**Kick-off: 400 W servomotor for small robot and machine axes**

Our drives group sells 230 V servo drives to builders of small robots, feeders and pick-and-place machines. They want a matching AC servomotor from us. Plan for 20,000 a year at a factory cost of no more than 85 euros.

**Output.** 400 W: 1.27 N m continuous at 3,000 rpm, 3.81 N m peak, 5,000 rpm maximum. The drive gives three phases, 2.6 A continuous and 7.8 A peak. Continuous output must hold on an aluminium plate of 250 x 250 x 6 mm in 40 °C air. No brake. Overload protection is in the drive.

**Mounting.** 60 mm square flange; collar 50 h7, 3 mm high; four M5 screws on a 70 mm circle, put in from behind with 9 mm washers. Customers' bores are at least 6 mm deep.

**Shaft.** 14 h6, reaching 30 mm from the mounting face; 5 x 5 x 20 mm key; M5 thread in the end. Customers' hubs use the outer 24 mm. It carries 200 N across, 20 mm from the face, and 70 N along. Bearings should last 20,000 h at 3,000 rpm under those loads.

**Size.** At most 115 mm behind the mounting face, no wider than the flange, and, leads apart, at most 55 mm above the shaft's axis. At most 1.6 kg; it often rides on a moving arm.

**Position.** Absolute within one turn, 20-bit resolution, 5 V supply, RS-485.

**Connections.** Two short leads that fit our drive cables: latching plugs of 4.2 mm pitch, four ways for power and nine for the encoder. An outside M4 earth point is needed too.

**Environment.** IP54 with the shaft level, -20 to 40 °C. The first version needs no oil seal on the shaft, but a later one will, and should reuse the same parts.

## Design

**What the brief comes down to**

Rated torque at 2.6 A asks for 1.27 / 2.6 = 0.49 N m per ampere, and peak torque asks for the same at 7.8 A. The 200 N load sits 25.75 mm ahead of the front bearing's middle. With the bearings 66.95 mm apart, the front one carries 200 x 92.7 / 66.95 = 277 N and the rear one 77 N. Length is tight, because an encoder has to fit behind the motor.

**1. Short coils and strong magnets to stay under 115 mm**

I choose twelve teeth, each with its own coil, and ten poles. The coils' turns stand less than 6 mm past the stack. In a distributed winding the three phases' bundles cross over one another. At 6 mm a bundle that adds about 12 mm per end, and a 104 mm body becomes 128 mm.

The magnets are NdFeB, 2.65 mm thick in the middle. Ferrite has about a third of the flux density, so the 39 mm stack would grow to about 117 mm, more than the whole motor may measure.

The air gap is 0.4 mm, between a 31 mm bore and a 30.2 mm rotor. Rated torque asks for a shear of 1.27 / (2π x 0.0153² x 0.039) = 22 kPa there.

**2. A stator that opens for winding**

Each tooth takes 54 turns of 0.53 mm wire. Neighbouring coils, in their tape, end about 0.02 mm apart, so a winding needle has no lane. Twelve loose teeth would wind well, but would have to be lined up again into a round bore.

So the teeth stay joined as a chain. The yoke is lanced between them, and eleven webs, 0.5 mm thick, act as hinges. Opened by 30° (0.52 rad) over 1.4 mm, a web stretches by 0.25 x 0.52 / 1.4 = 9%, once out and once back. One die makes the whole ring. The sheet is 0.5 mm M400-50A, for cost; the iron sees 250 Hz at 3,000 rpm.

I estimate 0.53 N m per ampere with hot magnets: 1.37 N m at 2.6 A, and, as the iron starts to saturate, 3.88 N m at 7.8 A. Cold, at 0.58 N m per ampere, the motor generates 0.58 / √3 x 524 rad/s = 175 V at 5,000 rpm, below the 230 V supply.

**3. A smooth, safe rotor**

Twelve teeth and ten poles cog every 6°. Two magnet rows offset by 3° oppose each other's main ripple, and the magnets thin to 2.5 mm at their edges. At 5,000 rpm each 2.9 g magnet pulls outward with 0.0029 x 0.0136 x 524² = 11 N. Glue carries that easily; a 0.15 mm glass-fibre wrap holds a magnet that chips or comes loose. Brass rings at both ends give metal to drill for balance.

**4. Getting 60 W out**

The copper loses 3 x 2.6² x 1.77 = 36 W cold and about 47 W at 100 °C. With iron and friction I estimate 60 W, a case at 85 °C and a winding at 100 °C on the stated plate. So hot a case burns skin; its warning label isn't in the model yet. The stack is therefore shrunk into an aluminium housing, and the winding is potted in filled epoxy.

The fit has 0.09 mm of interference. A hot housing takes away 55 x 65 x 11.5 x 10⁻⁶ = 0.04 mm of it, and tolerances can take most of the rest. Resin in a notch of the stack and a window of the housing then keys the two together.

**5. An extruded housing between castings**

The housing is 6063 extrusion, 58.5 mm long. The section includes the corner reliefs for the M5 screws and ways for the M3 screws, with 1.85 mm of wall outside them. A cast housing would need about 1 mm of draft per side over this length, just where those walls are thin. In steel the same 44 cm³ would weigh 0.35 kg instead of 0.12 kg, and take the motor from 1.45 to 1.68 kg.

Front flange, rear shield and encoder cover are A380 die-castings, machined at their seats and holes. Four M3 x 65 screws pull flange, housing and shield together. Should friction fail, the front dowel sees 3.81 / 0.0302 = 126 N, or 40 MPa.

**6. Fixed bearing in front, sliding bearing behind**

The front 6202 locates the shaft. A 40 N wave washer pushes the rear 6000 forwards, so an outward pull of 70 N puts 110 N on the front bearing. Its equivalent load is 0.56 x 277 + 2 x 110 = 375 N. With a rating of about 7.65 kN, (7650 / 375)³ million turns make 47,000 h. A 6002 would come out near 20,000 h, with nothing in hand.

The outer ring stands 0.05 mm proud of the flange, so the holding plate pinches it against shim and cap. An inward push of 70 N leaves 30 N after the spring, held by the front journal's press fit and retaining compound. If they slipped, the washer would lie flat after 0.4 mm and stop the rotor short of the encoder's sensor, 1.6 mm away.

The C45 shaft sees about 16 MPa in bending near the front bearing. Peak torque puts 544 N on the key, a pressure of about 17 MPa on its side.

The cap's open 25 mm bore, 5.5 mm long, is the seat for the later 15 x 25 x 5 oil seal. It is turned to H8 from the first version on, a spread of 0.033 mm; general tolerances would allow 0.4 mm, and the seal could sit loose or jam. The lip would wear a groove in soft C45, so the shaft is induction-hardened there to about 55 HRC before it is ground.

**7. Position sensing at up to 90 °C**

A glass disc on an aluminium hub turns under a reflective 20-bit sensor. A PPS frame, centred on the shield, sets the gap. Aluminium outgrows the steel shaft by about 80 x 65 x 11.5 x 10⁻⁶ = 0.06 mm when hot, little against 1.6 mm. The board's chips must be 125 °C grades.

The sensor has to be clocked, but the lead has only one pair for data. A small controller on the board's rear therefore reads the sensor, and a 5 V RS-485 transceiver beside it sends the position over that pair.

**8. Power and signals kept apart**

Phases leaving at the rear would have to pass the encoder. Instead, a cable box sits over the stator. Three cores run in one glass sleeve through the window and notch to a ring-shaped board, which joins the coils in star. The fourth core earths the housing inside the box. The encoder lead leaves through its own hood at the rear.

**How the pieces are made**

- Flange, shield, cover: die-cast with draft; each part's main seats turned in one chucking where they must run true.
- Housing: extruded, sawn, bored from the rear, milled, drilled, painted.
- Cap, balance rings, hub: turned. Shaft: turned, knurled, milled, induction-hardened under the later seal's lip, and ground.
- Stator and rotor sheets: stamped from strip with bonding varnish, 78 of each.
- Holding plate: stamped, with drawn collars to lengthen its threads.
- Tooth caps, encoder frame, cable box, outlet: injection-moulded.
- Box gasket: die-cut from silicone sheet.
- Connection board and encoder board: printed circuits on FR4.
- Bought: bearings, magnets, disc, sensor, controller, transceiver, glands, plugs, O-rings and screws.

**Assembly and service**

1. Bond the stack, fit liners and caps, open, wind and close the chain; solder on the board.
2. Heat the housing to 180 °C and insert the stack. Solder the phases, fit the earth terminal, pot, and screw on the box.
3. Press rings and packs on the shaft, bond and wrap the magnets, magnetise, balance, and press on the rear bearing.
4. Clamp the front bearing in the flange. Press in the rotor, supporting the inner ring through the cap.
5. Lower the housing over the rotor on a guided slide, since the magnets pull sideways. Add shield and tie screws.
6. Fit hub, frame and encoder board, store the angle offset, close the cover and tap in the key.

The encoder can be replaced from behind, as its cores have slack; the offset must then be stored again. The potted stator can't be rewound.

**Check against the brief**

- Flange, shaft, key, threads and M5 access: met in nominal size; a 9 mm washer has 0.25 mm to the relief's wall. The boss needs 5.5 of the 6 mm bore depth. The 14 mm diameter starts 6 mm from the face, which leaves exactly the 24 mm that hubs use. But this length and the keyway's K9 aren't in the shaft's tolerances yet. They must be added, as the general ±0.2 and ±0.1 mm could stop a hub short and leave the key loose.
- Length 104 mm, width 60 mm, height above the axis 48.5 mm: met, against 115, 60 and 55 mm.
- Mass: 1.45 kg by estimate; to be weighed.
- Continuous torque and temperature: to be tested. Peak torque: to be tested, with only 2% in hand. A field calculation must come first; if it falls short, the stack must grow.
- 5,000 rpm: 175 V of 230 V is generated; the winding's drop under load must still be worked out; to be tested. Peak torque falls off above 3,000 rpm.
- Shaft loads: met; tripled for notches, 16 MPa makes 48 MPa, against about 250 MPa of fatigue strength. Bearing life: met for fatigue, 47,000 h against 20,000 h; grease life when hot is to be worked out from its maker's data and tested.
- RS-485: partly met. The lead has a pair for it, and the encoder board has the transceiver and the controller, both of 125 °C grade. The controller's program must still be written to the drive's protocol; the link is then to be tested with the drive.
- 20 bits, 5 V: met as resolution. Accuracy is less: the play of hub and disc can put the disc about 0.05 mm off centre, an error of 0.05 / 10.7 rad, or 0.27°. The drives group must be asked whether that will do.
- Plugs and earth point: met, with four and nine latching ways at 4.2 mm pitch, and M4 in the flange.
- IP54 and running at -20 °C: to be tested. At the shaft, the bearing's own rubber seal is the only barrier. Round it, cap and flange meet dry, and the cap screws' clearance holes lead inside: this joint and the screws' heads need sealant.
- Oil seal later: partly met. The cap's seat is 25 H8 and the shaft is hard under the lip. But the cap's rim and the flange's recess, 45.95 in 46 mm, are still left to general tolerances of ±0.3 mm each: the cap could jam, or hold the seal off the shaft's centre. Before release the rim must be held to h8 and the recess to H8, which leaves 0.05 to 0.13 mm of play, and the seat needs a 0.5 mm lead-in. Then both parts can stay. The first version pays for this with finer cuts, gauge checks and the hardening.
- 85 euros: not costed; quotes for 20,000 a year are needed. The extrusion, castings machined only where needed, 0.5 mm sheet, single stator die and standard bearings serve it.
- Known weak spot: the winding has no temperature sensor and relies on the drive's overload protection, which must be set to the winding's heating time, not yet measured.

design.py (build123d, millimetres) builds the pieces and their assembly, and ends with product, the parts list, where each made piece names the folder of its shop programs. Its other words: bodies: what moves as one, the first standing still; joins: how the copies of a body hold; joints: a tree, each at 0 in the pose drawn; flexible: thin and springy; cables: drawn only; order: each copy with the way it comes from, and how far; show: about six seconds of the product at work; stands: false if it is held, hung or bolted down; mounted: what a wall, door or bench holds; part_of: the larger machine; in_place: wound, tied or threaded where it sits; carries: the load of its use; yearly: how many are made in a year; spec: the ratings, loads, sizes and flows of such a product; drives: what moves each axis; tolerances: datums, sizes and fits that matter, by piece. Part 1 of 3:

FILE: design.py
"""AC servomotor, 60 mm frame, 400 W: twelve teeth, ten poles, optical encoder, keyed shaft, no brake, no oil seal.

Pieces on the motor's axis are built along their own z, which points to the rear, with y up.
A size that ends in _AT is a distance behind the mounting face. Angles are seen from the rear.
"""

import math

from build123d import *


# Frame
FRAME = 60
AXIS_HEIGHT = FRAME / 2
BODY_LENGTH = 104
RELIEF, RELIEF_R, EDGE_R = 10, 4.75, 3  # corner reliefs, concentric with the mounting holes, for an M5 head with a washer of 9
SCREW_NEAR, SCREW_FAR = 16.4, 26.4  # tie screws and cover screws, from the two middle planes
SCREW_RECESS_R = 3.6
M3_CLEAR, M3, M2_5_CLEAR, M2_5 = 3.4, 3, 2.8, 2.5
SMALL_SCREW_L = 20  # M2.5, for the cable box and the encoder
LEAD_IN = 0.4
SPIGOT_PLAY = 0.03  # off the spigot's diameter
SPIGOT_LENGTH = 3.7
CORD, GROOVE_DEPTH, GROOVE_WIDTH, GROOVE_FROM = 1, 0.75, 1.4, 0.8  # O-rings on the spigots
DOWEL_D, DOWEL_L, DOWEL_HOLE, DOWEL_PLACE = 2, 12, 2.1, (27.7, 12)  # clock flange, housing, shield and cover to each other
DOWEL_SEAT, DOWEL_ROOM = 5, 0.75  # the front dowel's depth in the flange, and the room beyond a dowel's free end

# Front flange: 60 mm servo flange, collar 50 h7, four holes for M5 on a 70 mm circle
FLANGE_T, FLANGE_R, FLANGE_DRAFT = 7.5, 5, 1.7
FLANGE_END = FLANGE_T + SPIGOT_LENGTH
BOLT_CIRCLE, BOLT_HOLE = 70, 5.5
COLLAR_D, COLLAR_H, COLLAR_EDGE = 50, 3, 0.3
EARTH_D, EARTH_DEPTH, EARTH_AT = 4, 6.5, 4.7  # earth point for M4 x 6
SPOT_FACE_D, SPOT_FACE_DEPTH = 9, 0.4  # for its ring terminal; it runs on into the housing
TIE_THREAD_DEPTH = 5.9
POCKET_RADIUS, POCKET_W, POCKET_L, POCKET_DEPTH, POCKET_DRAFT = 22.2, 4, 10.4, 7.5, 3.5  # cored from the rear

# Bearing cap, shim and holding plate
CAP_D, CAP_RECESS_D, CAP_BOSS_D, CAP_BOSS_H, CAP_BOSS_EDGE = 45.95, 46, 30, 2.5, 0.6
CAP_BORE = 25  # left open: there is no shaft seal
CAP_SCREW_CIRCLE, CAP_SCREW_HEAD, CAP_SCREW_L, CAP_SINK_D, COLLAR_SINK_D = 42, 6, 16, 6.2, 6.4
SHIM_OD, SHIM_ID, SHIM_T = 34.8, 30, 0.25  # chosen so that the outer ring stands 0.05 proud of the flange and the plate pinches it
PLATE_OD, PLATE_ID, PLATE_T = 51, 29.5, 2
NUT_D, NUT_H, NUT_ROOM_D, NUT_ROOM_DEPTH = M3 + PLATE_T, 1.2, 5.3, 1.4  # collars drawn from the plate for its threads

# Bearings 6202 and 6000: bore, outside, width, inner ring's outside
FRONT_BORE, FRONT_OD, FRONT_W, FRONT_RING = 15, 35, 11, 21.4
REAR_BORE, REAR_OD, REAR_W, REAR_RING = 10, 26, 8, 15.1
BALL_R, RACE_DEPTH = 2.4, 0.9
FRONT_BEARING_AT = SHIM_T
PLATE_AT = FRONT_BEARING_AT + FRONT_W
REAR_BEARING_AT = 68.7
# The wave washer is split and clings in its bore; free height 2.5, 40 N as fitted. After 0.4 it lies flat, and stops the rotor within the sensor's range
WAVE_OD, WAVE_ID, WAVE_T, WAVE_HIGH, WAVE_GAP = REAR_OD, 21.8, 0.3, 0.7, 20  # the gap in degrees

# Stator. In a tooth's own frame u runs outward along the tooth and v across it
TEETH, SHEET, SHEETS = 12, 0.5, 78
STACK = SHEETS * SHEET
STACK_AT = 20.5
STACK_END = STACK_AT + STACK
STATOR_SEAT, STATOR_OD, STATOR_BORE = 55, 55.09, 31  # shrunk in
TOOTH_W, SHOE_U, YOKE_U, SLOT_MOUTH, SLOT_R = 4, 16.3, 23.6, 2.2, 0.4
HINGE_WEB, HINGE_HOLE, SLIT, OPEN_JOINT = 0.5, 0.6, 0.01, 270  # the teeth hang together as a chain, which is opened out for winding
HINGE_L = 2  # each hinge's hole is a slot along the rim, so that the web bends over this length
HINGE_RADIUS = STATOR_OD / 2 - HINGE_WEB - HINGE_HOLE / 2
NOTCH_W, NOTCH_U, NOTCH_R = 6.5, 25.4, 1.6  # behind two teeth: the lead's way, and room for the tips of screws
TOOTH_PITCH = 360 / TEETH
TOOTH_ANGLES = [(k + 0.5) * TOOTH_PITCH for k in range(TEETH)]
LEAD_TOOTH, EARTH_TOOTH = TOOTH_ANGLES[2:4]  # the two under the cable box
MOULD_DRAFT, SLIGHT_DRAFT, MOULD_R = 1, 0.6, 0.5

# Winding. Heights count from the stack's end
LINER_T, LINER_PROUD, LINER_LAP, LINER_PLAY = 0.2, 2, 1.1, 0.015  # tape, wrapped right round each side of a coil
SADDLE_H, SADDLE_R = 2.5, 0.5  # a tooth cap's middle, over which the wire turns
SHOE_FENCE_T, SHOE_FENCE_W, SHOE_FENCE_H = 0.85, 6, 4.6
FENCE_T, FENCE_W, FENCE_H, FENCE_GAP, FENCE_SILL = 1.6, 11.6, 5.5, 5, 0.9  # two posts, with a sloping sill between them
STANDOFF_W, STANDOFF_H = 1, 6.6  # they carry the connection board, and in front stand on the potting mould
PIN_D, PIN_L, PIN_DEPTH, PIN_U, PIN_V = 0.6, 6, 3, 24.3, 3.7  # terminal pins, pressed into the rear caps
STAR_D, STAR_W, STAR_L = 0.66, 0.12, 1.5  # four ribs swaged on the shank; they bite into the seat without bursting it
PIN_PLACES = [(PIN_U, -PIN_V), (PIN_U, PIN_V)]  # a coil's ends A and B
WIRE_D, WRAP_OD, WRAP_H = 0.53, 1.7, 1.05  # the wire is 0.6 over its enamel; each end is wrapped on its pin
COIL_U, COIL_BUILD, COIL_EDGE = (SHOE_U + LINER_T, 21.3, YOKE_U - LINER_T), (2, 3.25), 0.15  # layers of 11, 11, 11, 10, 7 and 4 turns
RESIN_BORE, RESIN_NECK_D, RESIN_NECK_AT, RESIN_END_AT, RESIN_EDGE, RESIN_MOUTH_D = 31.1, 52.5, 62.9, 69.5, 1, 32.4

# Connection board, and the phase cores' way to it
RING_T, RING_OD, RING_ID, RING_SLOT_U, RING_SLOT_W, RING_SLOT_R = 1, 51.2, 34, 21.6, 5.3, 0.6
PIN_HOLE, CORE_HOLE = 0.9, 1.2
PHASE_RADIUS, PHASE_SPREAD = 19, 15  # where the cores are soldered
PHASES = {"U": -1, "V": 0, "W": 1}  # their places side by side
RING_AT = STACK_END + STANDOFF_H
SLEEVE_BORE, SLEEVE_T, SLEEVE_U, SLEEVE_END_U, SLEEVE_PROUD = 1.4, 0.25, 26.4, 25, 1.5  # one flattened sleeve round the three
SLEEVE_BEND, SLEEVE_BEND_AT, SLEEVE_END_AT = 4.3, 50.9, 64.2
CORE_BEND, CORE_SLANT, BUNDLE_RADIUS = 4, 53, 1.1

# Rotor
POLES, ROWS, SKEW = 10, 2, 3
CORE_OD, CORE_BORE, RIB_W, RIB_H = 24.6, 16, 0.7, 0.5
MAGNET_OD, MAGNET_ARC, MAGNET_EDGE, MAGNET_L = 29.9, 32, 2.5, 19.2  # with play between the ribs, and no longer than the shortest pack
WRAP_T = 0.15
BALANCE_OD, BALANCE_T = 29, 3

# Shaft: end 14 h6 x 30 with keyway 5 K9 for a DIN 6885 key, and an M5 end thread
SHAFT_D, SHAFT_REACH, SHAFT_SHOULDER, SHAFT_EDGE = 14, 30, 5.5, 0.5
KEY_W, KEY_L, KEY_EDGE, KEYWAY_W, KEYWAY_DEPTH = 5, 20, 0.2, 4.98, 3  # the keyway near the middle of K9
END_THREAD, END_THREAD_DEPTH = 5, 12
FRONT_JOURNAL_D, REAR_JOURNAL_D = FRONT_BORE + 0.011, REAR_BORE + 0.005  # the middles of m5 and k6
COLLAR_OF_SHAFT_D, KNURL_D, REAR_SHOULDER_D, NECK_D, STUB_D = 19, 16.06, 13, 9.5, 7.98  # the knurl is drawn plain
UNDERCUT_W, UNDERCUT_DEPTH = 1, 0.2  # run-outs for the grinding wheel
KNURL_AT, KNURL_END_AT = STACK_AT - BALANCE_T, STACK_END + BALANCE_T
NECK_AT, HUB_AT, SHAFT_END_AT = 77.2, 80, 87
FLAT_DEPTH, FLAT_L = 0.5, 4  # for the hub's set screw

# Housing
HOUSING_AT, SHIELD_AT, COVER_AT = FLANGE_T, 66, 70.5
HOUSING_L = SHIELD_AT - HOUSING_AT
FRONT_SPIGOT_D, REAR_SPIGOT_D, SPIGOT_ROOM = 54, 56, 4
VOID_D = 3.5  # extruded ways for the screws
WINDOW_X, WINDOW_W, WINDOW_L, WINDOW_AT, WINDOW_R, WINDOW_EDGE = 6.8, 5, 6.4, 48.1, 1.6, 0.3  # under the cable box, over the lead's notch
LUG_X, LUG_AT, LUG_SCREW_L = -6.2, 48.3, 5  # the earth core's screw, under the cable box
LUG_D, LUG_T, LUG_REACH, LUG_H, LUG_BARREL_D, LUG_BARREL_L = 5.5, 0.8, 5, 6.4, 3, 4
TIE_L = 65

# Rear shield
SHIELD_T, SHIELD_DRAFT, TIE_SEAT = COVER_AT - SHIELD_AT, 2.2, 2.3
SHIELD_SPIGOT_L, SHIELD_MOUTH_D, SHIELD_MOUTH_DEPTH, SHIELD_DISH_D, SHIELD_WEB = 3.4, 52.9, 2.8, 47.4, 6
SHIELD_BACK = SHIELD_T + SPIGOT_LENGTH
SHIELD_HUB_D, SHIELD_HUB_ROOT, SHIELD_HUB_FROM, SHIELD_LIP_T, SHIELD_LIP_BORE = 32, 0.55, 2, 2, 10.5
SHIELD_SEAT = REAR_BEARING_AT + REAR_W + WAVE_HIGH - SHIELD_AT  # floor of the bearing's bore, and top of the ears
EAR_W, EAR_DRAFT, EAR_RADIUS, ENCODER_SCREW_ANGLES = 6.6, 3, 19.7, (25, 155, 270)

# Encoder
BOARD_T = 1.6
HUB_BORE, HUB_D, HUB_FLANGE_D, HUB_FLANGE_T, HUB_L, HUB_PILOT_D, HUB_PILOT_H = 8, 16, 20, 1.2, 6.9, 11.95, 0.8
SET_SCREW_FROM, SET_SCREW_L = 3, 4
DISC_OD, DISC_ID, DISC_T, TRACK_RADIUS = 26, 12, 1, 10.7
DISC_AT = HUB_AT + HUB_L
SENSOR_W, SENSOR_H, SENSOR_GAP = 5, 0.9, 1.6
CONTROLLER_W, TRANSCEIVER_W, CHIP_H, CHIP_X = 5, 3, 0.9, 8  # on the board's rear, either side of the cores' loop
ENCODER_FRAME_AT, ENCODER_BOARD_AT = SHIELD_AT + SHIELD_SEAT, DISC_AT + DISC_T + SENSOR_GAP + SENSOR_H
ENCODER_FRAME_H = ENCODER_BOARD_AT - ENCODER_FRAME_AT
ENCODER_FRAME_ID, ENCODER_FRAME_WALL, ENCODER_POST_D = 32.15, 1.9, 6
ENCODER_PEG_D, ENCODER_PEG_HOLE, ENCODER_PEG_RADIUS, ENCODER_PEG_ANGLES = 1.5, 1.7, 17.05, (215, 325)
ENCODER_BOARD_D, ENCODER_BOARD_FLAT = 46.4, 16.8
SOCKET_W, SOCKET_L, SOCKET_H, SOCKET_MOUTH, SOCKET_PITCH, SOCKET_WAYS = 9.5, 4, 4.2, 15.5, 1.25, 5  # JST GH
SOCKET_PLUG_W, SOCKET_PLUG_L, SOCKET_PLUG_H, SOCKET_DEPTH = 7.5, 5.7, 3, 3.2

# Encoder cover and outlet
COVER_L, COVER_DRAFT, COVER_WALL = BODY_LENGTH - COVER_AT, 0.85, 2.2
COVER_SPIGOT_D, COVER_ROOM_D, COVER_CORE_DRAFT, COVER_ROOM_R = 54, 53.2, 1.7, 1.5
COVER_PIN_D, COVER_PIN_DRAFT, COVER_BLIND_DEPTH, COVER_BLIND_DRAFT = 4.6, 1, 13, 3  # cored holes in the lobes
COVER_RECESS, COVER_SCREW_L = 3, 35
COVER_STEP, COVER_STEP_AT = 0.3, 78  # the reliefs are a little deeper from here on
OUTLET_W, OUTLET_L, OUTLET_H, OUTLET_R, OUTLET_WALL = 19.5, 29.5, 9.2, 2, 1.6
OUTLET_SEAT, OUTLET_PLAY = 29.2, 0.15  # milled seat above the axis
OUTLET_PAD_W, OUTLET_PAD_L, OUTLET_PAD_H, OUTLET_PAD_DRAFT = 13.6, 15, 2.6, 8
OUTLET_TUBE_D, OUTLET_RING_SEAT_D, OUTLET_RING_SEAT_H = 12.4, 10.4, 0.8
OUTLET_RING_HEIGHTS = (OUTLET_RING_SEAT_H / 2, OUTLET_H + OUTLET_PAD_H - OUTLET_RING_SEAT_H / 2)
ENCODER_LEAD_AT, ENCODER_LEAD_D = 94, 5.3
ENCODER_GLAND_D, ENCODER_GLAND_L, ENCODER_GLAND_AF, ENCODER_GLAND_H, ENCODER_SEAL_D = 8, 16, 12, 2.6, 7.5

# Cable box
BOX_W, BOX_L, BOX_TOP, BOX_AT, BOX_EDGE = 23, 22, 48.5, 43, 1
BOX_WALL, BOX_FRONT_WALL, BOX_LIP, BOX_R = 2.3, 3, 0.8, 1  # the lip stands on the housing all round, outside the gasket
BOX_PANEL_W, BOX_PANEL_T = 19.6, 0.4
BOX_SCREW_PITCH, BOX_SCREW_AT, BOX_RECESS_D, BOX_RECESS_H = 17.5, 40.5, 5, 2.5
LIMITER_OD, LIMITER_ID = 3.5, 2.7  # metal sleeves that take the screws' load; their knurl is drawn plain
GASKET_T, GASKET_FITTED = 1, 0.75
BOX_H = BOX_TOP - FRAME / 2
BOX_FRONT_AT = BOX_AT - BOX_L / 2 - BOX_PANEL_T
POWER_LEAD_HEIGHT, POWER_LEAD_D, CORE_D, SIGNAL_CORE_D = 39.5, 8, 1.3, 0.9
POWER_GLAND_D, POWER_GLAND_L, POWER_GLAND_AF, POWER_GLAND_H, POWER_SEAL_D, POWER_SEAL_PROUD = 12, 3.8, 14.5, 2.8, 10.4, 2
GLAND_PITCH = 1

# Plugs of the 4.2 mm Mini-Fit and Mini-Universal pattern: the middle of each mating face, as the leads lie
PLUG_PITCH, SILO_L, PLUG_L, CAVITY_D, CONTACT_FROM, CONTACT_L = 4.2, 9.5, 21, 2.6, 4, 13
POWER_PLUG_PLACE, POWER_SILO, POWER_PLUG_W, POWER_MOUTH = (1.8, -148, 38.9), 3.3, 9.4, 1.7
ENCODER_PLUG_PLACE, ENCODER_SILO, ENCODER_PLUG_W = (-64.2, -100, 38.5), 3.5, 14
POWER_BOOT = [(19, 11.6, 11.6, 1), (22, 11.6, 11.6, 1), (34, 8.8, 8.8, 4.2), (39, 8.8, 8.8, 4.2)]  # place, width, height, corner
ENCODER_BOOT = [(19, 16, 16, 0.5), (30, 16, 16, 0.5), (39, 16, 8.4, 0.5), (44, 16, 8, 0.5)]
BOOT_WINDOW, BOOT_WINDOW_X, BOOT_WINDOW_FROM = 2.2, -2.6, 26  # in the top of the encoder plug's boot
ENCODER_WAYS = [(-1, 1), (0, 1), (-1, -1), (0, -1), (1, -1)]  # data -, data +, 5 V, ground, screen

BASE = (Align.CENTER, Align.CENTER, Align.MIN)
HANGING = (Align.CENTER, Align.CENTER, Align.MAX)
CORNERS = [(1, 1), (-1, 1), (-1, -1), (1, -1)]
TIE_PLACES = [(a * SCREW_NEAR, b * SCREW_FAR) for a, b in CORNERS]
COVER_SCREW_PLACES = [(a * SCREW_FAR, b * SCREW_NEAR) for a, b in CORNERS]
BOX_SCREW_PLACES = [(side * BOX_SCREW_PITCH / 2, BOX_SCREW_AT - BOX_AT) for side in (-1, 1)]
REAR_DOWEL_PROUD = (DOWEL_L - SHIELD_T) / 2  # from each face of the shield
SPOT_FACE = Plane(origin=(0, FRAME / 2 - SPOT_FACE_DEPTH, EARTH_AT), z_dir=(0, 1, 0))


def polar(radius, angle, across=0):
    """The point at a radius and an angle, moved across its ray."""
    c, s = math.cos(math.radians(angle)), math.sin(math.radians(angle))
    return radius * c - across * s, radius * s + across * c


def lean(height, draft):
    return height * math.tan(math.radians(draft))


def half_section(*points):
    """A section of (radius, z) points, to be revolved about z."""
    with BuildSketch(Plane.XZ) as section:
        Polygon(*points, align=None)
    return section.sketch


def ring_section(inner_d, outer_d, z0, z1, edge):
    """The section of a ring with four broken edges."""
    with BuildSketch(Plane.XZ) as section:
        Polygon((inner_d / 2, z0), (outer_d / 2, z0), (outer_d / 2, z1), (inner_d / 2, z1), align=None)
        chamfer(section.vertices(), edge)
    return section.sketch


def spigot_points(d, root, way, length=SPIGOT_LENGTH):
    """A spigot's outside from its root to its tip, with the O-ring's groove and a lead-in."""
    r, floor = (d - SPIGOT_PLAY) / 2, d / 2 - GROOVE_DEPTH
    steps = [(r, 0), (r, GROOVE_FROM), (floor, GROOVE_FROM), (floor, GROOVE_FROM + GROOVE_WIDTH), (r, GROOVE_FROM + GROOVE_WIDTH), (r, length - LEAD_IN), (r - LEAD_IN, length)]
    return [(radius, root + way * along) for radius, along in steps]


def body_outline(z=0, inset=0):
    """The body's section: a square with a relief at each corner."""
    with BuildSketch(Plane.XY.offset(z)) as outline:
        Rectangle(FRAME - 2 * inset, FRAME - 2 * inset)
        with GridLocations(FRAME, FRAME, 2, 2):
            RectangleRounded(2 * (RELIEF + inset), 2 * (RELIEF + inset), RELIEF_R + inset, mode=Mode.SUBTRACT)
        fillet([v for v in outline.vertices() if max(abs(v.X), abs(v.Y)) > FRAME / 2 - inset - 0.01], EDGE_R - inset)
    return outline.sketch


def screw_recesses(z, places):
    """A recess round each screw head, open to the two nearest sides."""
    with BuildSketch(Plane.XY.offset(z)) as recesses:
        with Locations([(x + math.copysign(RELIEF - SCREW_RECESS_R, x), y + math.copysign(RELIEF - SCREW_RECESS_R, y)) for x, y in places]):
            RectangleRounded(2 * RELIEF, 2 * RELIEF, SCREW_RECESS_R)
    return recesses.sketch


def flange_blank(stock=0):
    """The flange's square plate, drafted from its face, with stock on both faces."""
    with BuildPart() as plate:
        for z in (-stock, FLANGE_T + stock):
            inset = lean(z, FLANGE_DRAFT)
            with BuildSketch(Plane.XY.offset(z)):
                RectangleRounded(FRAME - 2 * inset, FRAME - 2 * inset, FLANGE_R - inset)
        loft(ruled=True)
    return plate.part


def flange_pockets(above=0):
    """Eight cored pockets between the ribs of the bearing's hub."""
    grow = 2 * lean(above, POCKET_DRAFT)
    with BuildPart() as pockets:
        with BuildSketch(Plane.XY.offset(FLANGE_END + above)):
            with PolarLocations(POCKET_RADIUS, 8, 22.5):
                SlotOverall(POCKET_L + grow, POCKET_W + grow, rotation=90)
        extrude(amount=-POCKET_DEPTH - above, taper=POCKET_DRAFT)
        fillet(pockets.edges().group_by(Axis.Z)[0], 1)
    return pockets.part


def make_front_flange():
    collar, recess, bore = COLLAR_D / 2, CAP_RECESS_D / 2, FRONT_OD / 2
    with BuildPart() as flange:
        add(flange_blank())
        revolve(half_section((0, FLANGE_T), *spigot_points(FRONT_SPIGOT_D, FLANGE_T, 1), (0, FLANGE_END)), Axis.Z)
        revolve(half_section((recess, 0), (recess, COLLAR_EDGE - COLLAR_H), (recess + COLLAR_EDGE, -COLLAR_H), (collar - COLLAR_EDGE, -COLLAR_H), (collar, COLLAR_EDGE - COLLAR_H), (collar, 0)), Axis.Z)
        revolve(half_section((0, 0), (bore + LEAD_IN, 0), (bore, LEAD_IN), (bore, FLANGE_END), (0, FLANGE_END)), Axis.Z, mode=Mode.SUBTRACT)
        add(flange_pockets(), mode=Mode.SUBTRACT)
        with PolarLocations(BOLT_CIRCLE / 2, 4, 45):
            Hole(BOLT_HOLE / 2)
        with Locations(Plane(origin=(0, 0, -COLLAR_H), z_dir=(0, 0, -1))):  # the collar clears the heads, which bear on the cap
            with PolarLocations(CAP_SCREW_CIRCLE / 2, 4, 45):
                CounterSinkHole(M3_CLEAR / 2, COLLAR_SINK_D / 2, counter_sink_angle=90)
        with Locations((0, 0, FLANGE_END)):
            with PolarLocations(CAP_SCREW_CIRCLE / 2, 4, 45):
                Cylinder(NUT_ROOM_D / 2, NUT_ROOM_DEPTH, align=HANGING, mode=Mode.SUBTRACT)
        with Locations([(x, y, FLANGE_T) for x, y in TIE_PLACES]):
            Cylinder(M3 / 2, TIE_THREAD_DEPTH, align=HANGING, mode=Mode.SUBTRACT)
        with Locations((*DOWEL_PLACE, FLANGE_T)):
            Cylinder(DOWEL_D / 2, DOWEL_SEAT, align=HANGING, mode=Mode.SUBTRACT)
        with Locations(SPOT_FACE):
            Cylinder(SPOT_FACE_D / 2, SPOT_FACE_DEPTH, align=BASE, mode=Mode.SUBTRACT)
            Cylinder(EARTH_D / 2, EARTH_DEPTH, align=HANGING, mode=Mode.SUBTRACT)
    return flange.part


def make_bearing_cap():
    """Its seat lies at z = 0, the boss points to the front."""
    rim, boss, bore, top = CAP_D / 2, CAP_BOSS_D / 2, CAP_BORE / 2, -COLLAR_H - CAP_BOSS_H
    with BuildPart() as cap:
        revolve(half_section((bore, 0), (rim - LEAD_IN, 0), (rim, -LEAD_IN), (rim, COLLAR_EDGE - COLLAR_H), (rim - COLLAR_EDGE, -COLLAR_H), (boss, -COLLAR_H),
                             (boss, top + CAP_BOSS_EDGE), (boss - CAP_BOSS_EDGE, top), (bore, top)), Axis.Z)
        with Locations(Plane(origin=(0, 0, -COLLAR_H), z_dir=(0, 0, -1))):
            with PolarLocations(CAP_SCREW_CIRCLE / 2, 4, 45):
                CounterSinkHole(M3_CLEAR / 2, CAP_SINK_D / 2, counter_sink_angle=90)
    return cap.part


def make_bearing_plate():
    with BuildPart() as plate:
        with BuildSketch():
            Circle(PLATE_OD / 2)
            Circle(PLATE_ID / 2, mode=Mode.SUBTRACT)
        extrude(amount=PLATE_T)
        with PolarLocations(CAP_SCREW_CIRCLE / 2, 4, 45):
            Cylinder(NUT_D / 2, NUT_H, align=HANGING)
            Hole(M3 / 2)
    return plate.part


def housing_bore_points():
    """The housing's bore from front to rear: spigot seat, shoulder, stator seat, spigot seat."""
    front, seat, rear, shoulder, step = FRONT_SPIGOT_D / 2, STATOR_SEAT / 2, REAR_SPIGOT_D / 2, STACK_AT - HOUSING_AT, HOUSING_L - SPIGOT_ROOM
    return [(front + LEAD_IN, 0), (front, 2 * LEAD_IN), (front, shoulder), (seat, shoulder), (seat, step - 1), (rear, step), (rear, HOUSING_L - 2 * LEAD_IN), (rear + LEAD_IN, HOUSING_L)]


def window_outline(height, start=0):
    """The window for the phase cores, at a height above the axis, in a piece that starts so far behind the mounting face."""
    with BuildSketch(Plane.XZ.offset(-height)) as window:
        with Locations((WINDOW_X, WINDOW_AT - start)):
            RectangleRounded(WINDOW_W, WINDOW_L, WINDOW_R)
    return window.sketch


def make_housing():
    with BuildPart() as housing:
        extrude(body_outline(), HOUSING_L)
        revolve(half_section((0, 0), *housing_bore_points(), (0, HOUSING_L)), Axis.Z, mode=Mode.SUBTRACT)
        with Locations(TIE_PLACES + COVER_SCREW_PLACES):
            Hole(VOID_D / 2)
        extrude(window_outline(FRAME / 2, HOUSING_AT), RELIEF, mode=Mode.SUBTRACT)
        chamfer(housing.faces().sort_by(Axis.Y)[-1].inner_wires()[0].edges(), WINDOW_EDGE)
        with BuildSketch(Plane.XZ.offset(-FRAME / 2)):  # threads for the cable box and the earth core
            with Locations([(x, y + BOX_AT - HOUSING_AT) for x, y in BOX_SCREW_PLACES]):
                Circle(M2_5 / 2)
            with Locations((LUG_X, LUG_AT - HOUSING_AT)):
                Circle(M3 / 2)
        extrude(amount=RELIEF, mode=Mode.SUBTRACT)
        with Locations(Pos(0, 0, -HOUSING_AT) * SPOT_FACE.location):
            Cylinder(SPOT_FACE_D / 2, SPOT_FACE_DEPTH, align=BASE, mode=Mode.SUBTRACT)
        with Locations((*DOWEL_PLACE, 0)):
            Cylinder(DOWEL_HOLE / 2, DOWEL_L - DOWEL_SEAT + DOWEL_ROOM, align=BASE, mode=Mode.SUBTRACT)
        with Locations((*DOWEL_PLACE, HOUSING_L)):
            Cylinder(DOWEL_HOLE / 2, REAR_DOWEL_PROUD + DOWEL_ROOM, align=HANGING, mode=Mode.SUBTRACT)
    return housing.part


def make_dowel():
    with BuildPart() as dowel:
        Cylinder(DOWEL_D / 2, DOWEL_L, align=BASE)
        chamfer(dowel.edges().filter_by(GeomType.CIRCLE), 0.1 * DOWEL_D)
    return dowel.part


def shield_blank(stock=0):
    """The shield's rim, with stock on both faces, and a recess for each tie screw's head."""
    with BuildPart() as rim:
        loft([body_outline(z, lean(z, SHIELD_DRAFT)) for z in (-stock, SHIELD_T + stock)], ruled=True)
        extrude(screw_recesses(TIE_SEAT, TIE_PLACES), SHIELD_T, mode=Mode.SUBTRACT)
    return rim.part


def shield_slope(inset):
    """The point of the dish's sloping wall that lies so far inside the mouth."""
    return SHIELD_MOUTH_D / 2 - inset, SHIELD_MOUTH_DEPTH + 2 * inset * (SHIELD_WEB - SHIELD_MOUTH_DEPTH) / (SHIELD_MOUTH_D - SHIELD_DISH_D)


def shield_dish(stock=0):
    """The ring-shaped room round the bearing's hub, for the potted end of the winding; its mouth is cast with stock and draft."""
    dish, hub, front = SHIELD_DISH_D / 2, SHIELD_HUB_D / 2, -SHIELD_SPIGOT_L - 1
    with BuildSketch(Plane.XZ) as section:
        Polygon((0, front), (SHIELD_MOUTH_D / 2 - stock, front), shield_slope(1.8 * stock), (dish, SHIELD_WEB), (hub, SHIELD_WEB),
                (hub - lean(SHIELD_WEB - SHIELD_HUB_FROM, 4), SHIELD_HUB_FROM), (0, SHIELD_HUB_FROM), align=None)
        fillet(section.vertices().group_by(Axis.Y)[-1], 0.8)
    return section.sketch


def shield_ears(above=0):
    """Ribs with bosses behind the web, for the encoder's screws."""
    with BuildPart() as ears:
        with BuildSketch(Plane.XY.offset(SHIELD_BACK)):
            for angle in ENCODER_SCREW_ANGLES:
                with Locations(polar(EAR_RADIUS - 1.5, angle)):
                    SlotCenterToCenter(3, EAR_W, rotation=angle)
        extrude(amount=SHIELD_SEAT - SHIELD_BACK + above, taper=EAR_DRAFT)
    return ears.part


def make_rear_shield():
    """Its seat on the housing lies at z = 0."""
    hub, bore, lip, end = (SHIELD_HUB_D - SPIGOT_PLAY) / 2, REAR_OD / 2, SHIELD_LIP_BORE / 2, SHIELD_SEAT + SHIELD_LIP_T
    with BuildPart() as shield:
        add(shield_blank())
        revolve(half_section((0, 0), *spigot_points(REAR_SPIGOT_D, 0, -1, SHIELD_SPIGOT_L), (0, -SHIELD_SPIGOT_L)), Axis.Z)
        revolve(half_section((0, SHIELD_T), *spigot_points(COVER_SPIGOT_D, SHIELD_T, 1), (hub + SHIELD_HUB_ROOT, SHIELD_BACK),
                             (hub + SHIELD_HUB_ROOT - lean(SHIELD_SEAT - SHIELD_BACK, EAR_DRAFT), SHIELD_SEAT), (hub, SHIELD_SEAT), (hub, end - LEAD_IN), (hub - LEAD_IN, end), (0, end)), Axis.Z)  # the hub's end centres the encoder frame
        add(shield_ears())
        revolve(shield_dish(), Axis.Z, mode=Mode.SUBTRACT)
        with Locations((0, 0, -SHIELD_SPIGOT_L)):  # lead-in over the resin
            Cone(SHIELD_MOUTH_D / 2 + LEAD_IN, SHIELD_MOUTH_D / 2 - LEAD_IN, 2 * LEAD_IN, align=BASE, mode=Mode.SUBTRACT)
        revolve(half_section((0, SHIELD_HUB_FROM), (bore + LEAD_IN, SHIELD_HUB_FROM), (bore, SHIELD_HUB_FROM + LEAD_IN), (bore, SHIELD_SEAT), (lip, SHIELD_SEAT), (lip, end), (0, end)), Axis.Z, mode=Mode.SUBTRACT)
        with Locations(TIE_PLACES):
            Hole(M3_CLEAR / 2)
        with Locations(COVER_SCREW_PLACES):
            Hole(M3 / 2)
        with Locations(DOWEL_PLACE):
            Hole(DOWEL_D / 2)
        with Locations([polar(EAR_RADIUS, angle) for angle in ENCODER_SCREW_ANGLES]):
            Hole(M2_5 / 2)
    return shield.part


def cover_blank(stock=0):
    """The encoder cover's outside as cast, with stock on its mouth."""
    with BuildPart() as blank:
        loft([body_outline(z, lean(z, COVER_DRAFT)) for z in (-stock, COVER_L)], ruled=True)
        extrude(screw_recesses(COVER_L - COVER_RECESS, COVER_SCREW_PLACES), COVER_RECESS, mode=Mode.SUBTRACT)
        with Locations((0, 0, COVER_STEP_AT - COVER_AT)):
            with PolarLocations(BOLT_CIRCLE / 2, 4, 45):
                Cone(*(RELIEF_R + COVER_STEP + lean(at - COVER_AT, COVER_DRAFT) for at in (COVER_STEP_AT, BODY_LENGTH)), BODY_LENGTH - COVER_STEP_AT, align=BASE, mode=Mode.SUBTRACT)
    return blank.part


def cover_cores(stock=0):
    """The room in the cover, and a cored hole in each of its eight lobes; four are ways for the screws."""
    depth, seat = COVER_L - COVER_WALL, COVER_L - COVER_RECESS
    with BuildPart() as cores:
        with Locations((0, 0, -stock)):
            Cone(*(COVER_ROOM_D / 2 - lean(z, COVER_CORE_DRAFT) for z in (-stock, depth)), depth + stock, align=BASE)
        fillet(cores.edges().filter_by(GeomType.CIRCLE).sort_by(Axis.Z)[-1], COVER_ROOM_R)
        for places, end, draft in ((COVER_SCREW_PLACES, seat, COVER_PIN_DRAFT), (TIE_PLACES, COVER_BLIND_DEPTH, COVER_BLIND_DRAFT)):
            with Locations([(x, y, -stock) for x, y in places]):
                Cone(*(COVER_PIN_D / 2 - lean(z, draft) for z in (-stock, end)), end + stock, align=BASE)
    return cores.part


def make_encoder_cover():
    bore = COVER_SPIGOT_D / 2
    with BuildPart() as cover:
        add(cover_blank())
        add(cover_cores(), mode=Mode.SUBTRACT)
        revolve(half_section((0, 0), (bore + LEAD_IN, 0), (bore, 2 * LEAD_IN), (bore, SPIGOT_ROOM), (bore - 1, SPIGOT_ROOM + 1), (0, SPIGOT_ROOM + 1)), Axis.Z, mode=Mode.SUBTRACT)
        with BuildSketch(Plane.XZ.offset(-OUTLET_SEAT)):  # flat seat for the outlet, open to the rear
            with Locations((0, COVER_L)):
                RectangleRounded(OUTLET_W + 2 * OUTLET_PLAY, 2 * (OUTLET_L + OUTLET_PLAY), OUTLET_R + OUTLET_PLAY)
        extrude(amount=-1, mode=Mode.SUBTRACT)
        with Locations(Plane(origin=(0, OUTLET_SEAT, ENCODER_LEAD_AT - COVER_AT), z_dir=(0, 1, 0))):
            Cylinder(ENCODER_GLAND_D / 2, RELIEF, align=HANGING, mode=Mode.SUBTRACT)
        with Locations(DOWEL_PLACE):
            Cylinder(DOWEL_HOLE / 2, REAR_DOWEL_PROUD + DOWEL_ROOM, align=BASE, mode=Mode.SUBTRACT)
    return cover.part


def make_encoder_outlet():
    """A hood on top of the cover; its origin lies under the lead, and the gland clamps it down."""
    middle = BODY_LENGTH - OUTLET_L / 2 - ENCODER_LEAD_AT
    with BuildPart() as outlet:
        with BuildSketch():
            with Locations((0, middle)):
                RectangleRounded(OUTLET_W, OUTLET_L, OUTLET_R)
        extrude(amount=OUTLET_H, taper=2 * MOULD_DRAFT)
        fillet(outlet.edges().group_by(Axis.Z)[-1], 0.6)
        with BuildSketch(Plane.XY.offset(OUTLET_H)):
            RectangleRounded(OUTLET_PAD_W, OUTLET_PAD_L, OUTLET_R)
        extrude(amount=OUTLET_PAD_H, taper=OUTLET_PAD_DRAFT)
        with BuildSketch():
            with Locations((0, middle)):
                RectangleRounded(OUTLET_W - 2 * OUTLET_WALL, OUTLET_L - 2 * OUTLET_WALL, OUTLET_R / 2)
        extrude(amount=OUTLET_H - OUTLET_WALL, taper=2 * MOULD_DRAFT, mode=Mode.SUBTRACT)
        Cone(OUTLET_TUBE_D / 2, OUTLET_TUBE_D / 2 + lean(OUTLET_H, MOULD_DRAFT), OUTLET_H, align=BASE)
        fillet(outlet.edges().filter_by_position(Axis.Z, OUTLET_H - OUTLET_WALL - 0.01, OUTLET_H - OUTLET_WALL + 0.01), MOULD_R)
        Cone(ENCODER_GLAND_D / 2 + 0.1, ENCODER_GLAND_D / 2 + 0.25, OUTLET_H + OUTLET_PAD_H, align=BASE, mode=Mode.SUBTRACT)
        with Locations([(0, 0, z) for z in OUTLET_RING_HEIGHTS]):  # one O-ring on the cover, one under the gland's hexagon
            Cylinder(OUTLET_RING_SEAT_D / 2, OUTLET_RING_SEAT_H, mode=Mode.SUBTRACT)
    return outlet.part


def box_blank():
    """The cable box's outside: the origin is the middle of its rim, the gland's panel faces -y."""
    with BuildPart() as blank:
        with BuildSketch() as rim:
            Rectangle(BOX_W, BOX_L)
            chamfer(rim.vertices(), BOX_EDGE)
        extrude(amount=BOX_H, taper=SLIGHT_DRAFT)
        fillet(blank.edges().group_by(Axis.Z)[-1], 0.5)
        with BuildSketch(Plane.XZ.offset(BOX_L / 2 + BOX_PANEL_T)):
            with Locations((0, (BOX_H - 0.5) / 2)):
                Rectangle(BOX_PANEL_W, BOX_H - 0.5)
        extrude(amount=-BOX_WALL)
    return blank.part


def box_inside(wall, front_wall, corner):
    """What a wall of that thickness leaves free, round the box and round its two sleeves."""
    with BuildSketch() as inside:
        with Locations((0, (front_wall - wall) / 2)):
            RectangleRounded(BOX_W - 2 * wall, BOX_L - wall - front_wall, corner)
        with Locations([(x + math.copysign(LIMITER_OD / 2, x), y) for x, y in BOX_SCREW_PLACES]):
            SlotCenterToCenter(LIMITER_OD, LIMITER_OD + 2 * wall, mode=Mode.SUBTRACT)
    return inside.sketch


def box_room():
    """The room in the box, and the rebate for the gasket."""
    with BuildPart() as room:
        with BuildSketch():
            with Locations((0, (BOX_FRONT_WALL - BOX_WALL) / 2)):
                RectangleRounded(BOX_W - 2 * BOX_WALL, BOX_L - BOX_WALL - BOX_FRONT_WALL, BOX_R)
        extrude(amount=BOX_H - BOX_WALL, taper=SLIGHT_DRAFT)
        fillet(room.edges().group_by(Axis.Z)[-1], MOULD_R)
        with Locations(BOX_SCREW_PLACES):
            Cone(LIMITER_OD / 2 + BOX_WALL, LIMITER_OD / 2 + BOX_WALL + lean(BOX_H, SLIGHT_DRAFT), BOX_H, align=BASE, mode=Mode.SUBTRACT)
        extrude(box_inside(BOX_LIP, BOX_LIP, BOX_R), GASKET_FITTED)
    return room.part


def make_cable_box():
    with BuildPart() as box:
        add(box_blank())
        add(box_room(), mode=Mode.SUBTRACT)
        with Locations(BOX_SCREW_PLACES):
            Hole(LIMITER_OD / 2)
        with BuildSketch(Plane.XY.offset(BOX_H - BOX_RECESS_H)):  # recesses for the screw heads, open to the sides
            with Locations([(x + math.copysign(BOX_RECESS_D / 2, x), y) for x, y in BOX_SCREW_PLACES]):
                SlotCenterToCenter(BOX_RECESS_D, BOX_RECESS_D)
        extrude(amount=BOX_RECESS_H, mode=Mode.SUBTRACT)
        with Locations(Plane(origin=(0, BOX_FRONT_AT - BOX_AT, BOX_H - BOX_TOP + POWER_LEAD_HEIGHT), z_dir=(0, -1, 0))):
            Cylinder(POWER_GLAND_D / 2, POWER_GLAND_L, align=HANGING, mode=Mode.SUBTRACT)
    return box.part


def make_box_sleeve():
    return tube(LIMITER_OD, LIMITER_ID, BOX_H - BOX_RECESS_H)


def make_box_gasket():
    """A frame that passes inside both screws, and has room to bulge inward."""
    with BuildPart() as gasket:
        extrude(box_inside(BOX_LIP, BOX_LIP, BOX_R), GASKET_T)
        extrude(box_inside(BOX_WALL, BOX_FRONT_WALL, BOX_R), GASKET_T, mode=Mode.SUBTRACT)
    return gasket.part


def slot_points():
    """A slot's corners from the shoe round to the other shoe; the slot lies along +x."""
    half = TOOTH_PITCH / 2
    side = [polar(u, half, -TOOTH_W / 2) for u in (SHOE_U, YOKE_U)]
    return [*side, (YOKE_U / math.cos(math.radians(half)), 0), *[(x, -y) for x, y in side[::-1]]]


def slot_outline():
    """A slot without its mouth."""
    with BuildSketch() as slot:
        Polygon((SHOE_U / math.cos(math.radians(TOOTH_PITCH / 2)), 0), *slot_points()[::-1], align=None)
        fillet([v for v in slot.vertices() if abs(v.Y) > 0.1], SLOT_R)
    return slot.sketch


def stack_outline():
    """The closed ring of twelve teeth, with its two notches."""
    with BuildSketch() as ring:
        Circle(STATOR_OD / 2)
        Circle(STATOR_BORE / 2, mode=Mode.SUBTRACT)
        with PolarLocations(0, TEETH):
            add(slot_outline(), mode=Mode.SUBTRACT)
        with PolarLocations(SHOE_U, TEETH):
            Rectangle(TOOTH_W, SLOT_MOUTH, mode=Mode.SUBTRACT)
        for angle in (LEAD_TOOTH, EARTH_TOOTH):
            with Locations(polar(NOTCH_U + NOTCH_W / 2, angle)):
                RectangleRounded(NOTCH_W, NOTCH_W, NOTCH_R, rotation=angle, mode=Mode.SUBTRACT)
    return ring.sketch


def make_stator_lamination():
    """The yoke is lanced from each slot out to a hinge; where the chain's ends meet, the hinge's web is punched away."""
    with BuildPart() as lamination:
        with BuildSketch():
            add(stack_outline())
            with PolarLocations(HINGE_RADIUS, TEETH):
                Rectangle(HINGE_RADIUS - YOKE_U, SLIT, align=(Align.MAX, Align.CENTER), mode=Mode.SUBTRACT)
            with PolarLocations(HINGE_RADIUS, TEETH - 1, OPEN_JOINT + TOOTH_PITCH, 360 - TOOTH_PITCH):
                SlotOverall(HINGE_L, HINGE_HOLE, rotation=90, mode=Mode.SUBTRACT)
            with Locations(polar(STATOR_OD / 2, OPEN_JOINT)):
                SlotOverall(2 * (HINGE_WEB + HINGE_HOLE), HINGE_HOLE, rotation=OPEN_JOINT, mode=Mode.SUBTRACT)
        extrude(amount=SHEET)
    return lamination.part


def liner_points():
    """The middle of a liner's tape in (u, v): tab, yoke, tooth, shoe, and the flap that is folded over the finished coil on to the tab."""
    half, slope = LINER_T / 2, TOOTH_PITCH / 2
    shoe, yoke, flank, flap_end = SHOE_U + half, YOKE_U - half, TOOTH_W / 2 + half, YOKE_U - SLOT_R
    tab = flank + COIL_BUILD[1] + LINER_T
    return [(flap_end - LINER_LAP, tab), (yoke, tab), (yoke, flank), (shoe, flank), *((u, lean(u, slope) - half - LINER_PLAY) for u in (shoe, flap_end))]


def make_slot_liner():
    """For the +v side of a tooth; z = 0 is the middle of the stack."""
    with BuildPart() as liner:
        with BuildSketch():
            with BuildLine():
                FilletPolyline(liner_points(), radius=SLOT_R - LINER_T / 2)
            trace(line_width=LINER_T)
        extrude(amount=STACK / 2 + LINER_PROUD, both=True)
    return liner.part


def make_tooth_cap():
    """On each end of the tooth along +x. Its fences straddle the liners' ends, and its saddle lies between them."""
    post, middle = (FENCE_W - FENCE_GAP) / 2, YOKE_U + FENCE_T / 2
    with BuildPart() as cap:
        with BuildSketch():
            with Locations((SHOE_U - SHOE_FENCE_T / 2, 0)):
                Rectangle(SHOE_FENCE_T, SHOE_FENCE_W)
        extrude(amount=SHOE_FENCE_H, taper=SLIGHT_DRAFT)
        with BuildSketch():
            with Locations((middle, 0)):
                with GridLocations(0, FENCE_W - post, 1, 2):
                    Rectangle(FENCE_T, post)
        extrude(amount=FENCE_H, taper=SLIGHT_DRAFT)
        with BuildSketch(Plane.XY.offset(FENCE_H)):
            with Locations((middle, 0)):
                with GridLocations(0, FENCE_W - STANDOFF_W - 0.2, 1, 2):
                    Rectangle(FENCE_T - 0.2, STANDOFF_W)
        extrude(amount=STANDOFF_H - FENCE_H)
        with BuildSketch(Plane.XZ):  # sill
            Polygon((YOKE_U, 0), (YOKE_U + FENCE_T, 0), (YOKE_U + FENCE_T, FENCE_SILL), (YOKE_U, SADDLE_H), align=None)
        extrude(amount=FENCE_GAP / 2 + 0.1, both=True)
        with BuildSketch(Plane.YZ.offset(YOKE_U)) as saddle:
            Rectangle(TOOTH_W, SADDLE_H, align=(Align.CENTER, Align.MIN))
            fillet(saddle.vertices().group_by(Axis.Y)[-1], SADDLE_R)
        extrude(amount=SHOE_U - YOKE_U - SHOE_FENCE_T / 2)
        with Locations([(u, v, FENCE_H) for u, v in PIN_PLACES]):
            Cylinder(PIN_D / 2, PIN_DEPTH, align=HANGING, mode=Mode.SUBTRACT)
    return cap.part


def make_terminal_pin():
    """Its post's top lies at z = 0."""
    with BuildPart() as pin:
        with Locations((0, 0, -PIN_DEPTH)):
            Cylinder(PIN_D / 2, PIN_L, align=BASE)
        chamfer(pin.edges().filter_by(GeomType.CIRCLE), PIN_D / 3)
        with Locations((0, 0, -PIN_DEPTH / 2)):
            Box(STAR_D, STAR_W, STAR_L)
            Box(STAR_W, STAR_D, STAR_L)
    return pin.part


def make_coil():
    """54 turns round the tooth along +x, with both ends wrapped on the rear cap's pins; z = 0 is the middle of the stack."""
    (inner, knee, outer), flank = COIL_U, TOOTH_W / 2 + LINER_T  # the turns are one solid
    thin, thick, post = flank + COIL_BUILD[0], flank + COIL_BUILD[1], STACK / 2 + FENCE_H
    with BuildSketch(Plane.YZ.offset(knee)) as first_turn:
        RectangleRounded(2 * flank, STACK + 2 * SADDLE_H, SADDLE_R)
    with BuildPart() as coil:
        with BuildSketch() as side:
            Polygon((inner, flank), (outer, flank), (outer, thick), (knee, thick), (inner, thin), align=None)
            chamfer([v for v in side.vertices() if abs(v.X - knee) > 0.1], COIL_EDGE)
        sweep(path=first_turn.sketch.wire())
        for u, v in PIN_PLACES:
            with Locations((u, v, post)):
                Cylinder(WRAP_OD / 2, WRAP_H, align=BASE)
            start = Vector(knee, v / 4, post + WRAP_H / 3)
            with BuildSketch(Plane(origin=start, z_dir=(u - knee, 3 * v / 4, 0))):
                Circle(WIRE_D / 2)
            extrude(amount=math.hypot(u - knee, 3 * v / 4))
        with Locations([(u, v, post) for u, v in PIN_PLACES]):
            Cylinder(PIN_D / 2, WRAP_H, align=BASE, mode=Mode.SUBTRACT)
    return coil.part


def phase_place(side):
    return polar(PHASE_RADIUS, LEAD_TOOTH + side * PHASE_SPREAD)


def connection_board_outline():
    with BuildSketch() as outline:
        Circle(RING_OD / 2)
        Circle(RING_ID / 2, mode=Mode.SUBTRACT)
        with Locations(polar(RING_SLOT_U + RING_SLOT_W / 2, LEAD_TOOTH)):
            RectangleRounded(RING_SLOT_W, RING_SLOT_W, RING_SLOT_R, rotation=LEAD_TOOTH, mode=Mode.SUBTRACT)
    return outline.sketch


def make_connection_board():
    with BuildPart() as board:
        extrude(connection_board_outline(), RING_T)
        with Locations([polar(u, angle, v) for u, v in PIN_PLACES for angle in TOOTH_ANGLES]):
            Hole(PIN_HOLE / 2)
        with Locations([phase_place(side) for side in PHASES.values()]):
            Hole(CORE_HOLE / 2)
    return board.part


def sleeved_way(side):
    """A phase core's way in the sleeve: down through the window, back along the notch, and in between the posts of a tooth cap."""
    across = side * CORE_D
    x, low = polar(SLEEVE_U, LEAD_TOOTH, across)
    high = polar(SLEEVE_U, LEAD_TOOTH)[1] + SLEEVE_BEND
    front = SLEEVE_BEND_AT - (high - low)
    with BuildLine() as way:
        edge = Line((x, FRAME / 2 + SLEEVE_PROUD, front), (x, high, front))
        edge = TangentArc(edge @ 1, (x, low, SLEEVE_BEND_AT), tangent=edge % 1)
        edge = Line(edge @ 1, (x, low, STACK_END))
        for u, at in (((SLEEVE_U + SLEEVE_END_U) / 2, (STACK_END + SLEEVE_END_AT) / 2), (SLEEVE_END_U, SLEEVE_END_AT)):
            edge = TangentArc(edge @ 1, (*polar(u, LEAD_TOOTH, across), at), tangent=edge % 1)
    return way.wire()


def tail_way(side):
    """On from the sleeve's end, through the board's slot and over to the core's pad on the board's rear."""
    start, pad = Vector(*polar(SLEEVE_END_U, LEAD_TOOTH, side * CORE_D), SLEEVE_END_AT), Vector(*phase_place(side), SLEEVE_END_AT)
    with BuildLine() as way:
        edge = TangentArc(start, start + (pad - start).normalized() * CORE_BEND + (0, 0, CORE_BEND), tangent=(0, 0, 1))
        TangentArc(edge @ 1, (*phase_place(side), RING_AT + RING_T + CORE_D / 2 + 0.1), tangent=edge % 1)
    return way.wire()


def sleeve_body(thick):
    """A flat round bar of that thickness along the three cores."""
    way = sleeved_way(0)
    with BuildPart() as body:
        with BuildSketch(Plane(origin=(*polar(SLEEVE_U, LEAD_TOOTH), SLEEVE_BEND_AT), x_dir=(*polar(0, LEAD_TOOTH, 1), 0), z_dir=(0, 0, 1))):
            SlotCenterToCenter(2 * CORE_D, thick)
        sweep(path=way)
    return body.part


def make_lead_sleeve():
    with BuildPart() as sleeve:
        add(sleeve_body(SLEEVE_BORE + 2 * SLEEVE_T))
        add(sleeve_body(SLEEVE_BORE), mode=Mode.SUBTRACT)
    return sleeve.part

def make_stator_resin():
    """Poured round a mandrel in the wired housing. It buries winding, board and cores, and fills the slots' mouths, the notches and the window."""
    bore, front, seat, neck, mouth = (d / 2 for d in (RESIN_BORE, FRONT_SPIGOT_D, STATOR_SEAT, RESIN_NECK_D, RESIN_MOUTH_D))
    start, shoulder, hub = STACK_AT - STANDOFF_H, SHIELD_AT - SPIGOT_ROOM - 1, SHIELD_AT + SHIELD_HUB_FROM - RESIN_EDGE / 2
    cap, coil, pin = make_tooth_cap(), make_coil(), make_terminal_pin()
    with BuildPart() as wound_tooth:
        with BuildSketch(Plane.XY.offset(STACK_AT - LINER_PROUD)):  # the tooth with its liners; the resin between the turns isn't drawn
            Polygon(*((u, side * lean(u, TOOTH_PITCH / 2)) for u, side in ((SHOE_U, -1), (YOKE_U, -1), (YOKE_U, 1), (SHOE_U, 1))), align=None)
        extrude(amount=STACK + 2 * LINER_PROUD)
        add([Pos(0, 0, STACK_AT + STACK / 2) * coil, Pos(0, 0, STACK_AT) * Rot(180, 0, 0) * cap, Pos(0, 0, STACK_END) * cap])
        with Locations([(u, v, STACK_END + FENCE_H) for u, v in PIN_PLACES]):
            add(pin)
        with Locations([(u, v, STACK_AT - FENCE_H) for u, v in PIN_PLACES]):  # the front cap's holes stay empty
            Cylinder(PIN_D / 2, PIN_DEPTH, align=BASE)
    with BuildPart() as resin:
        revolve(half_section((bore, start), (front, start), (front, STACK_AT), (seat, STACK_AT), (seat, shoulder), (neck, RESIN_NECK_AT), (neck, RESIN_END_AT - RESIN_EDGE),
                             (neck - RESIN_EDGE, RESIN_END_AT), (mouth, RESIN_END_AT), (mouth, hub), (bore, hub - RESIN_EDGE / 2)), Axis.Z)
        extrude(window_outline(FRAME / 2 - WINDOW_EDGE), FRAME / 2 - NOTCH_U)
        with BuildSketch(Plane.XY.offset(STACK_AT)):
            add(stack_outline())
        extrude(amount=STACK, mode=Mode.SUBTRACT)
        with PolarLocations(0, TEETH, TOOTH_ANGLES[0]):
            add(wound_tooth.part, mode=Mode.SUBTRACT)
        with BuildSketch(Plane.XY.offset(RING_AT)):
            add(connection_board_outline())
        extrude(amount=RING_T, mode=Mode.SUBTRACT)
        add(sleeve_body(SLEEVE_BORE + 2 * SLEEVE_T), mode=Mode.SUBTRACT)
        for way in map(tail_way, PHASES.values()):
            with BuildSketch(way ^ 0):
                Circle(SLEEVE_BORE / 2)
            sweep(path=way, mode=Mode.SUBTRACT)
        with BuildSketch(Plane.XZ.offset(-FRAME / 2)):  # plugs keep the three threads in the housing's top clear
            with Locations([(x, y + BOX_AT) for x, y in BOX_SCREW_PLACES]):
                Circle(M2_5_CLEAR / 2)
            with Locations((LUG_X, LUG_AT)):
                Circle(M3_CLEAR / 2)
        extrude(amount=LUG_SCREW_L, mode=Mode.SUBTRACT)
    return resin.part


def shaft_steps():
    """Diameter, start and end of each step; z = 0 lies in the mounting face."""
    return {"end": (SHAFT_D, -SHAFT_REACH, -SHAFT_SHOULDER - SHAFT_EDGE), "front journal": (FRONT_JOURNAL_D, -SHAFT_SHOULDER, PLATE_AT),
            "collar": (COLLAR_OF_SHAFT_D, PLATE_AT, KNURL_AT), "knurl": (KNURL_D, KNURL_AT, KNURL_END_AT + 1), "shoulder": (REAR_SHOULDER_D, KNURL_END_AT + 1, REAR_BEARING_AT),
            "rear journal": (REAR_JOURNAL_D, REAR_BEARING_AT, NECK_AT), "neck": (NECK_D, NECK_AT + SHAFT_EDGE, HUB_AT), "stub": (STUB_D, HUB_AT, SHAFT_END_AT)}


def make_shaft():
    points = [(d / 2, z) for d, start, end in shaft_steps().values() for z in (start, end)]
    with BuildPart() as shaft:
        revolve(half_section((0, -SHAFT_REACH), *points, (0, SHAFT_END_AT)), Axis.Z)
        rims = shaft.edges().filter_by(GeomType.CIRCLE)
        chamfer([rim for rim in rims if any(abs(rim.radius - d / 2) + abs(rim.arc_center.Z - z) < 0.001 for d, z in ((SHAFT_D, -SHAFT_REACH), (KNURL_D, KNURL_END_AT + 1), (STUB_D, SHAFT_END_AT)))], SHAFT_EDGE)
        for bore, start in ((FRONT_BORE, PLATE_AT - UNDERCUT_W), (REAR_BORE, REAR_BEARING_AT)):  # run-outs at the bearings' shoulders
            floor = bore / 2 - UNDERCUT_DEPTH
            revolve(half_section((floor, start), (floor + 1, start), (floor + 1, start + UNDERCUT_W), (floor, start + UNDERCUT_W)), Axis.Z, mode=Mode.SUBTRACT)
        with Locations((0, 0, -SHAFT_REACH)):
            Cylinder(END_THREAD / 2, END_THREAD_DEPTH, align=BASE, mode=Mode.SUBTRACT)
        with BuildSketch(Plane.XZ.offset(KEYWAY_DEPTH - SHAFT_D / 2)):  # keyway, open at the end
            with Locations((0, -SHAFT_REACH)):
                SlotOverall(2 * KEY_L, KEYWAY_W, rotation=90)
        extrude(amount=-KEY_W, mode=Mode.SUBTRACT)
        with Locations((0, STUB_D - FLAT_DEPTH, HUB_AT + SET_SCREW_FROM)):
            Box(STUB_D, STUB_D, FLAT_L, mode=Mode.SUBTRACT)
    return shaft.part


def make_rotor_lamination():
    with BuildPart() as lamination:
        with BuildSketch():
            Circle(CORE_OD / 2)
            with PolarLocations(CORE_OD / 2, POLES, 180 / POLES):  # ribs that space the magnets
                Rectangle(2 * RIB_H, RIB_W)
            Circle(CORE_BORE / 2, mode=Mode.SUBTRACT)
        extrude(amount=SHEET)
    return lamination.part


def make_magnet():
    """Crowned: a little thinner at its edges, against cogging."""
    seat, edge, half = CORE_OD / 2, CORE_OD / 2 + MAGNET_EDGE, MAGNET_ARC / 2
    with BuildPart() as magnet:
        with BuildSketch():
            with BuildLine():
                ThreePointArc(polar(seat, half), (seat, 0), polar(seat, -half))
                Line(polar(seat, -half), polar(edge, -half))
                ThreePointArc(polar(edge, -half), (MAGNET_OD / 2, 0), polar(edge, half))
                Line(polar(edge, half), polar(seat, half))
            make_face()
        extrude(amount=MAGNET_L)
    return magnet.part


def tube(outer_d, inner_d, length):
    with BuildPart() as ring:
        Cylinder(outer_d / 2, length, align=BASE)
        Hole(inner_d / 2)
    return ring.part


def make_magnet_wrap():
    return tube(MAGNET_OD + 2 * WRAP_T, MAGNET_OD, STACK)


def make_balance_ring():
    """The rotor is balanced by drilling into these."""
    with BuildPart() as ring:
        revolve(ring_section(CORE_BORE, BALANCE_OD, 0, BALANCE_T, LEAD_IN), Axis.Z)
    return ring.part


def hub_points():
    """The encoder hub's outside, from the shaft's shoulder to the disc's pilot."""
    body, flange, pilot, end = HUB_D / 2, HUB_FLANGE_D / 2, HUB_PILOT_D / 2, HUB_L + HUB_PILOT_H
    return [(body - LEAD_IN, 0), (body, LEAD_IN), (body, HUB_L - HUB_FLANGE_T), (flange, HUB_L - HUB_FLANGE_T), (flange, HUB_L), (pilot, HUB_L), (pilot, end - COLLAR_EDGE), (pilot - COLLAR_EDGE, end)]


def make_encoder_hub():
    bore = HUB_BORE / 2
    with BuildPart() as hub:
        revolve(half_section((bore, LEAD_IN), (bore + LEAD_IN, 0), *hub_points(), (bore, HUB_L + HUB_PILOT_H)), Axis.Z)
        with Locations(Plane(origin=(0, 0, SET_SCREW_FROM), z_dir=(0, 1, 0))):
            Cylinder(M3 / 2, HUB_D, align=BASE, mode=Mode.SUBTRACT)
    return hub.part
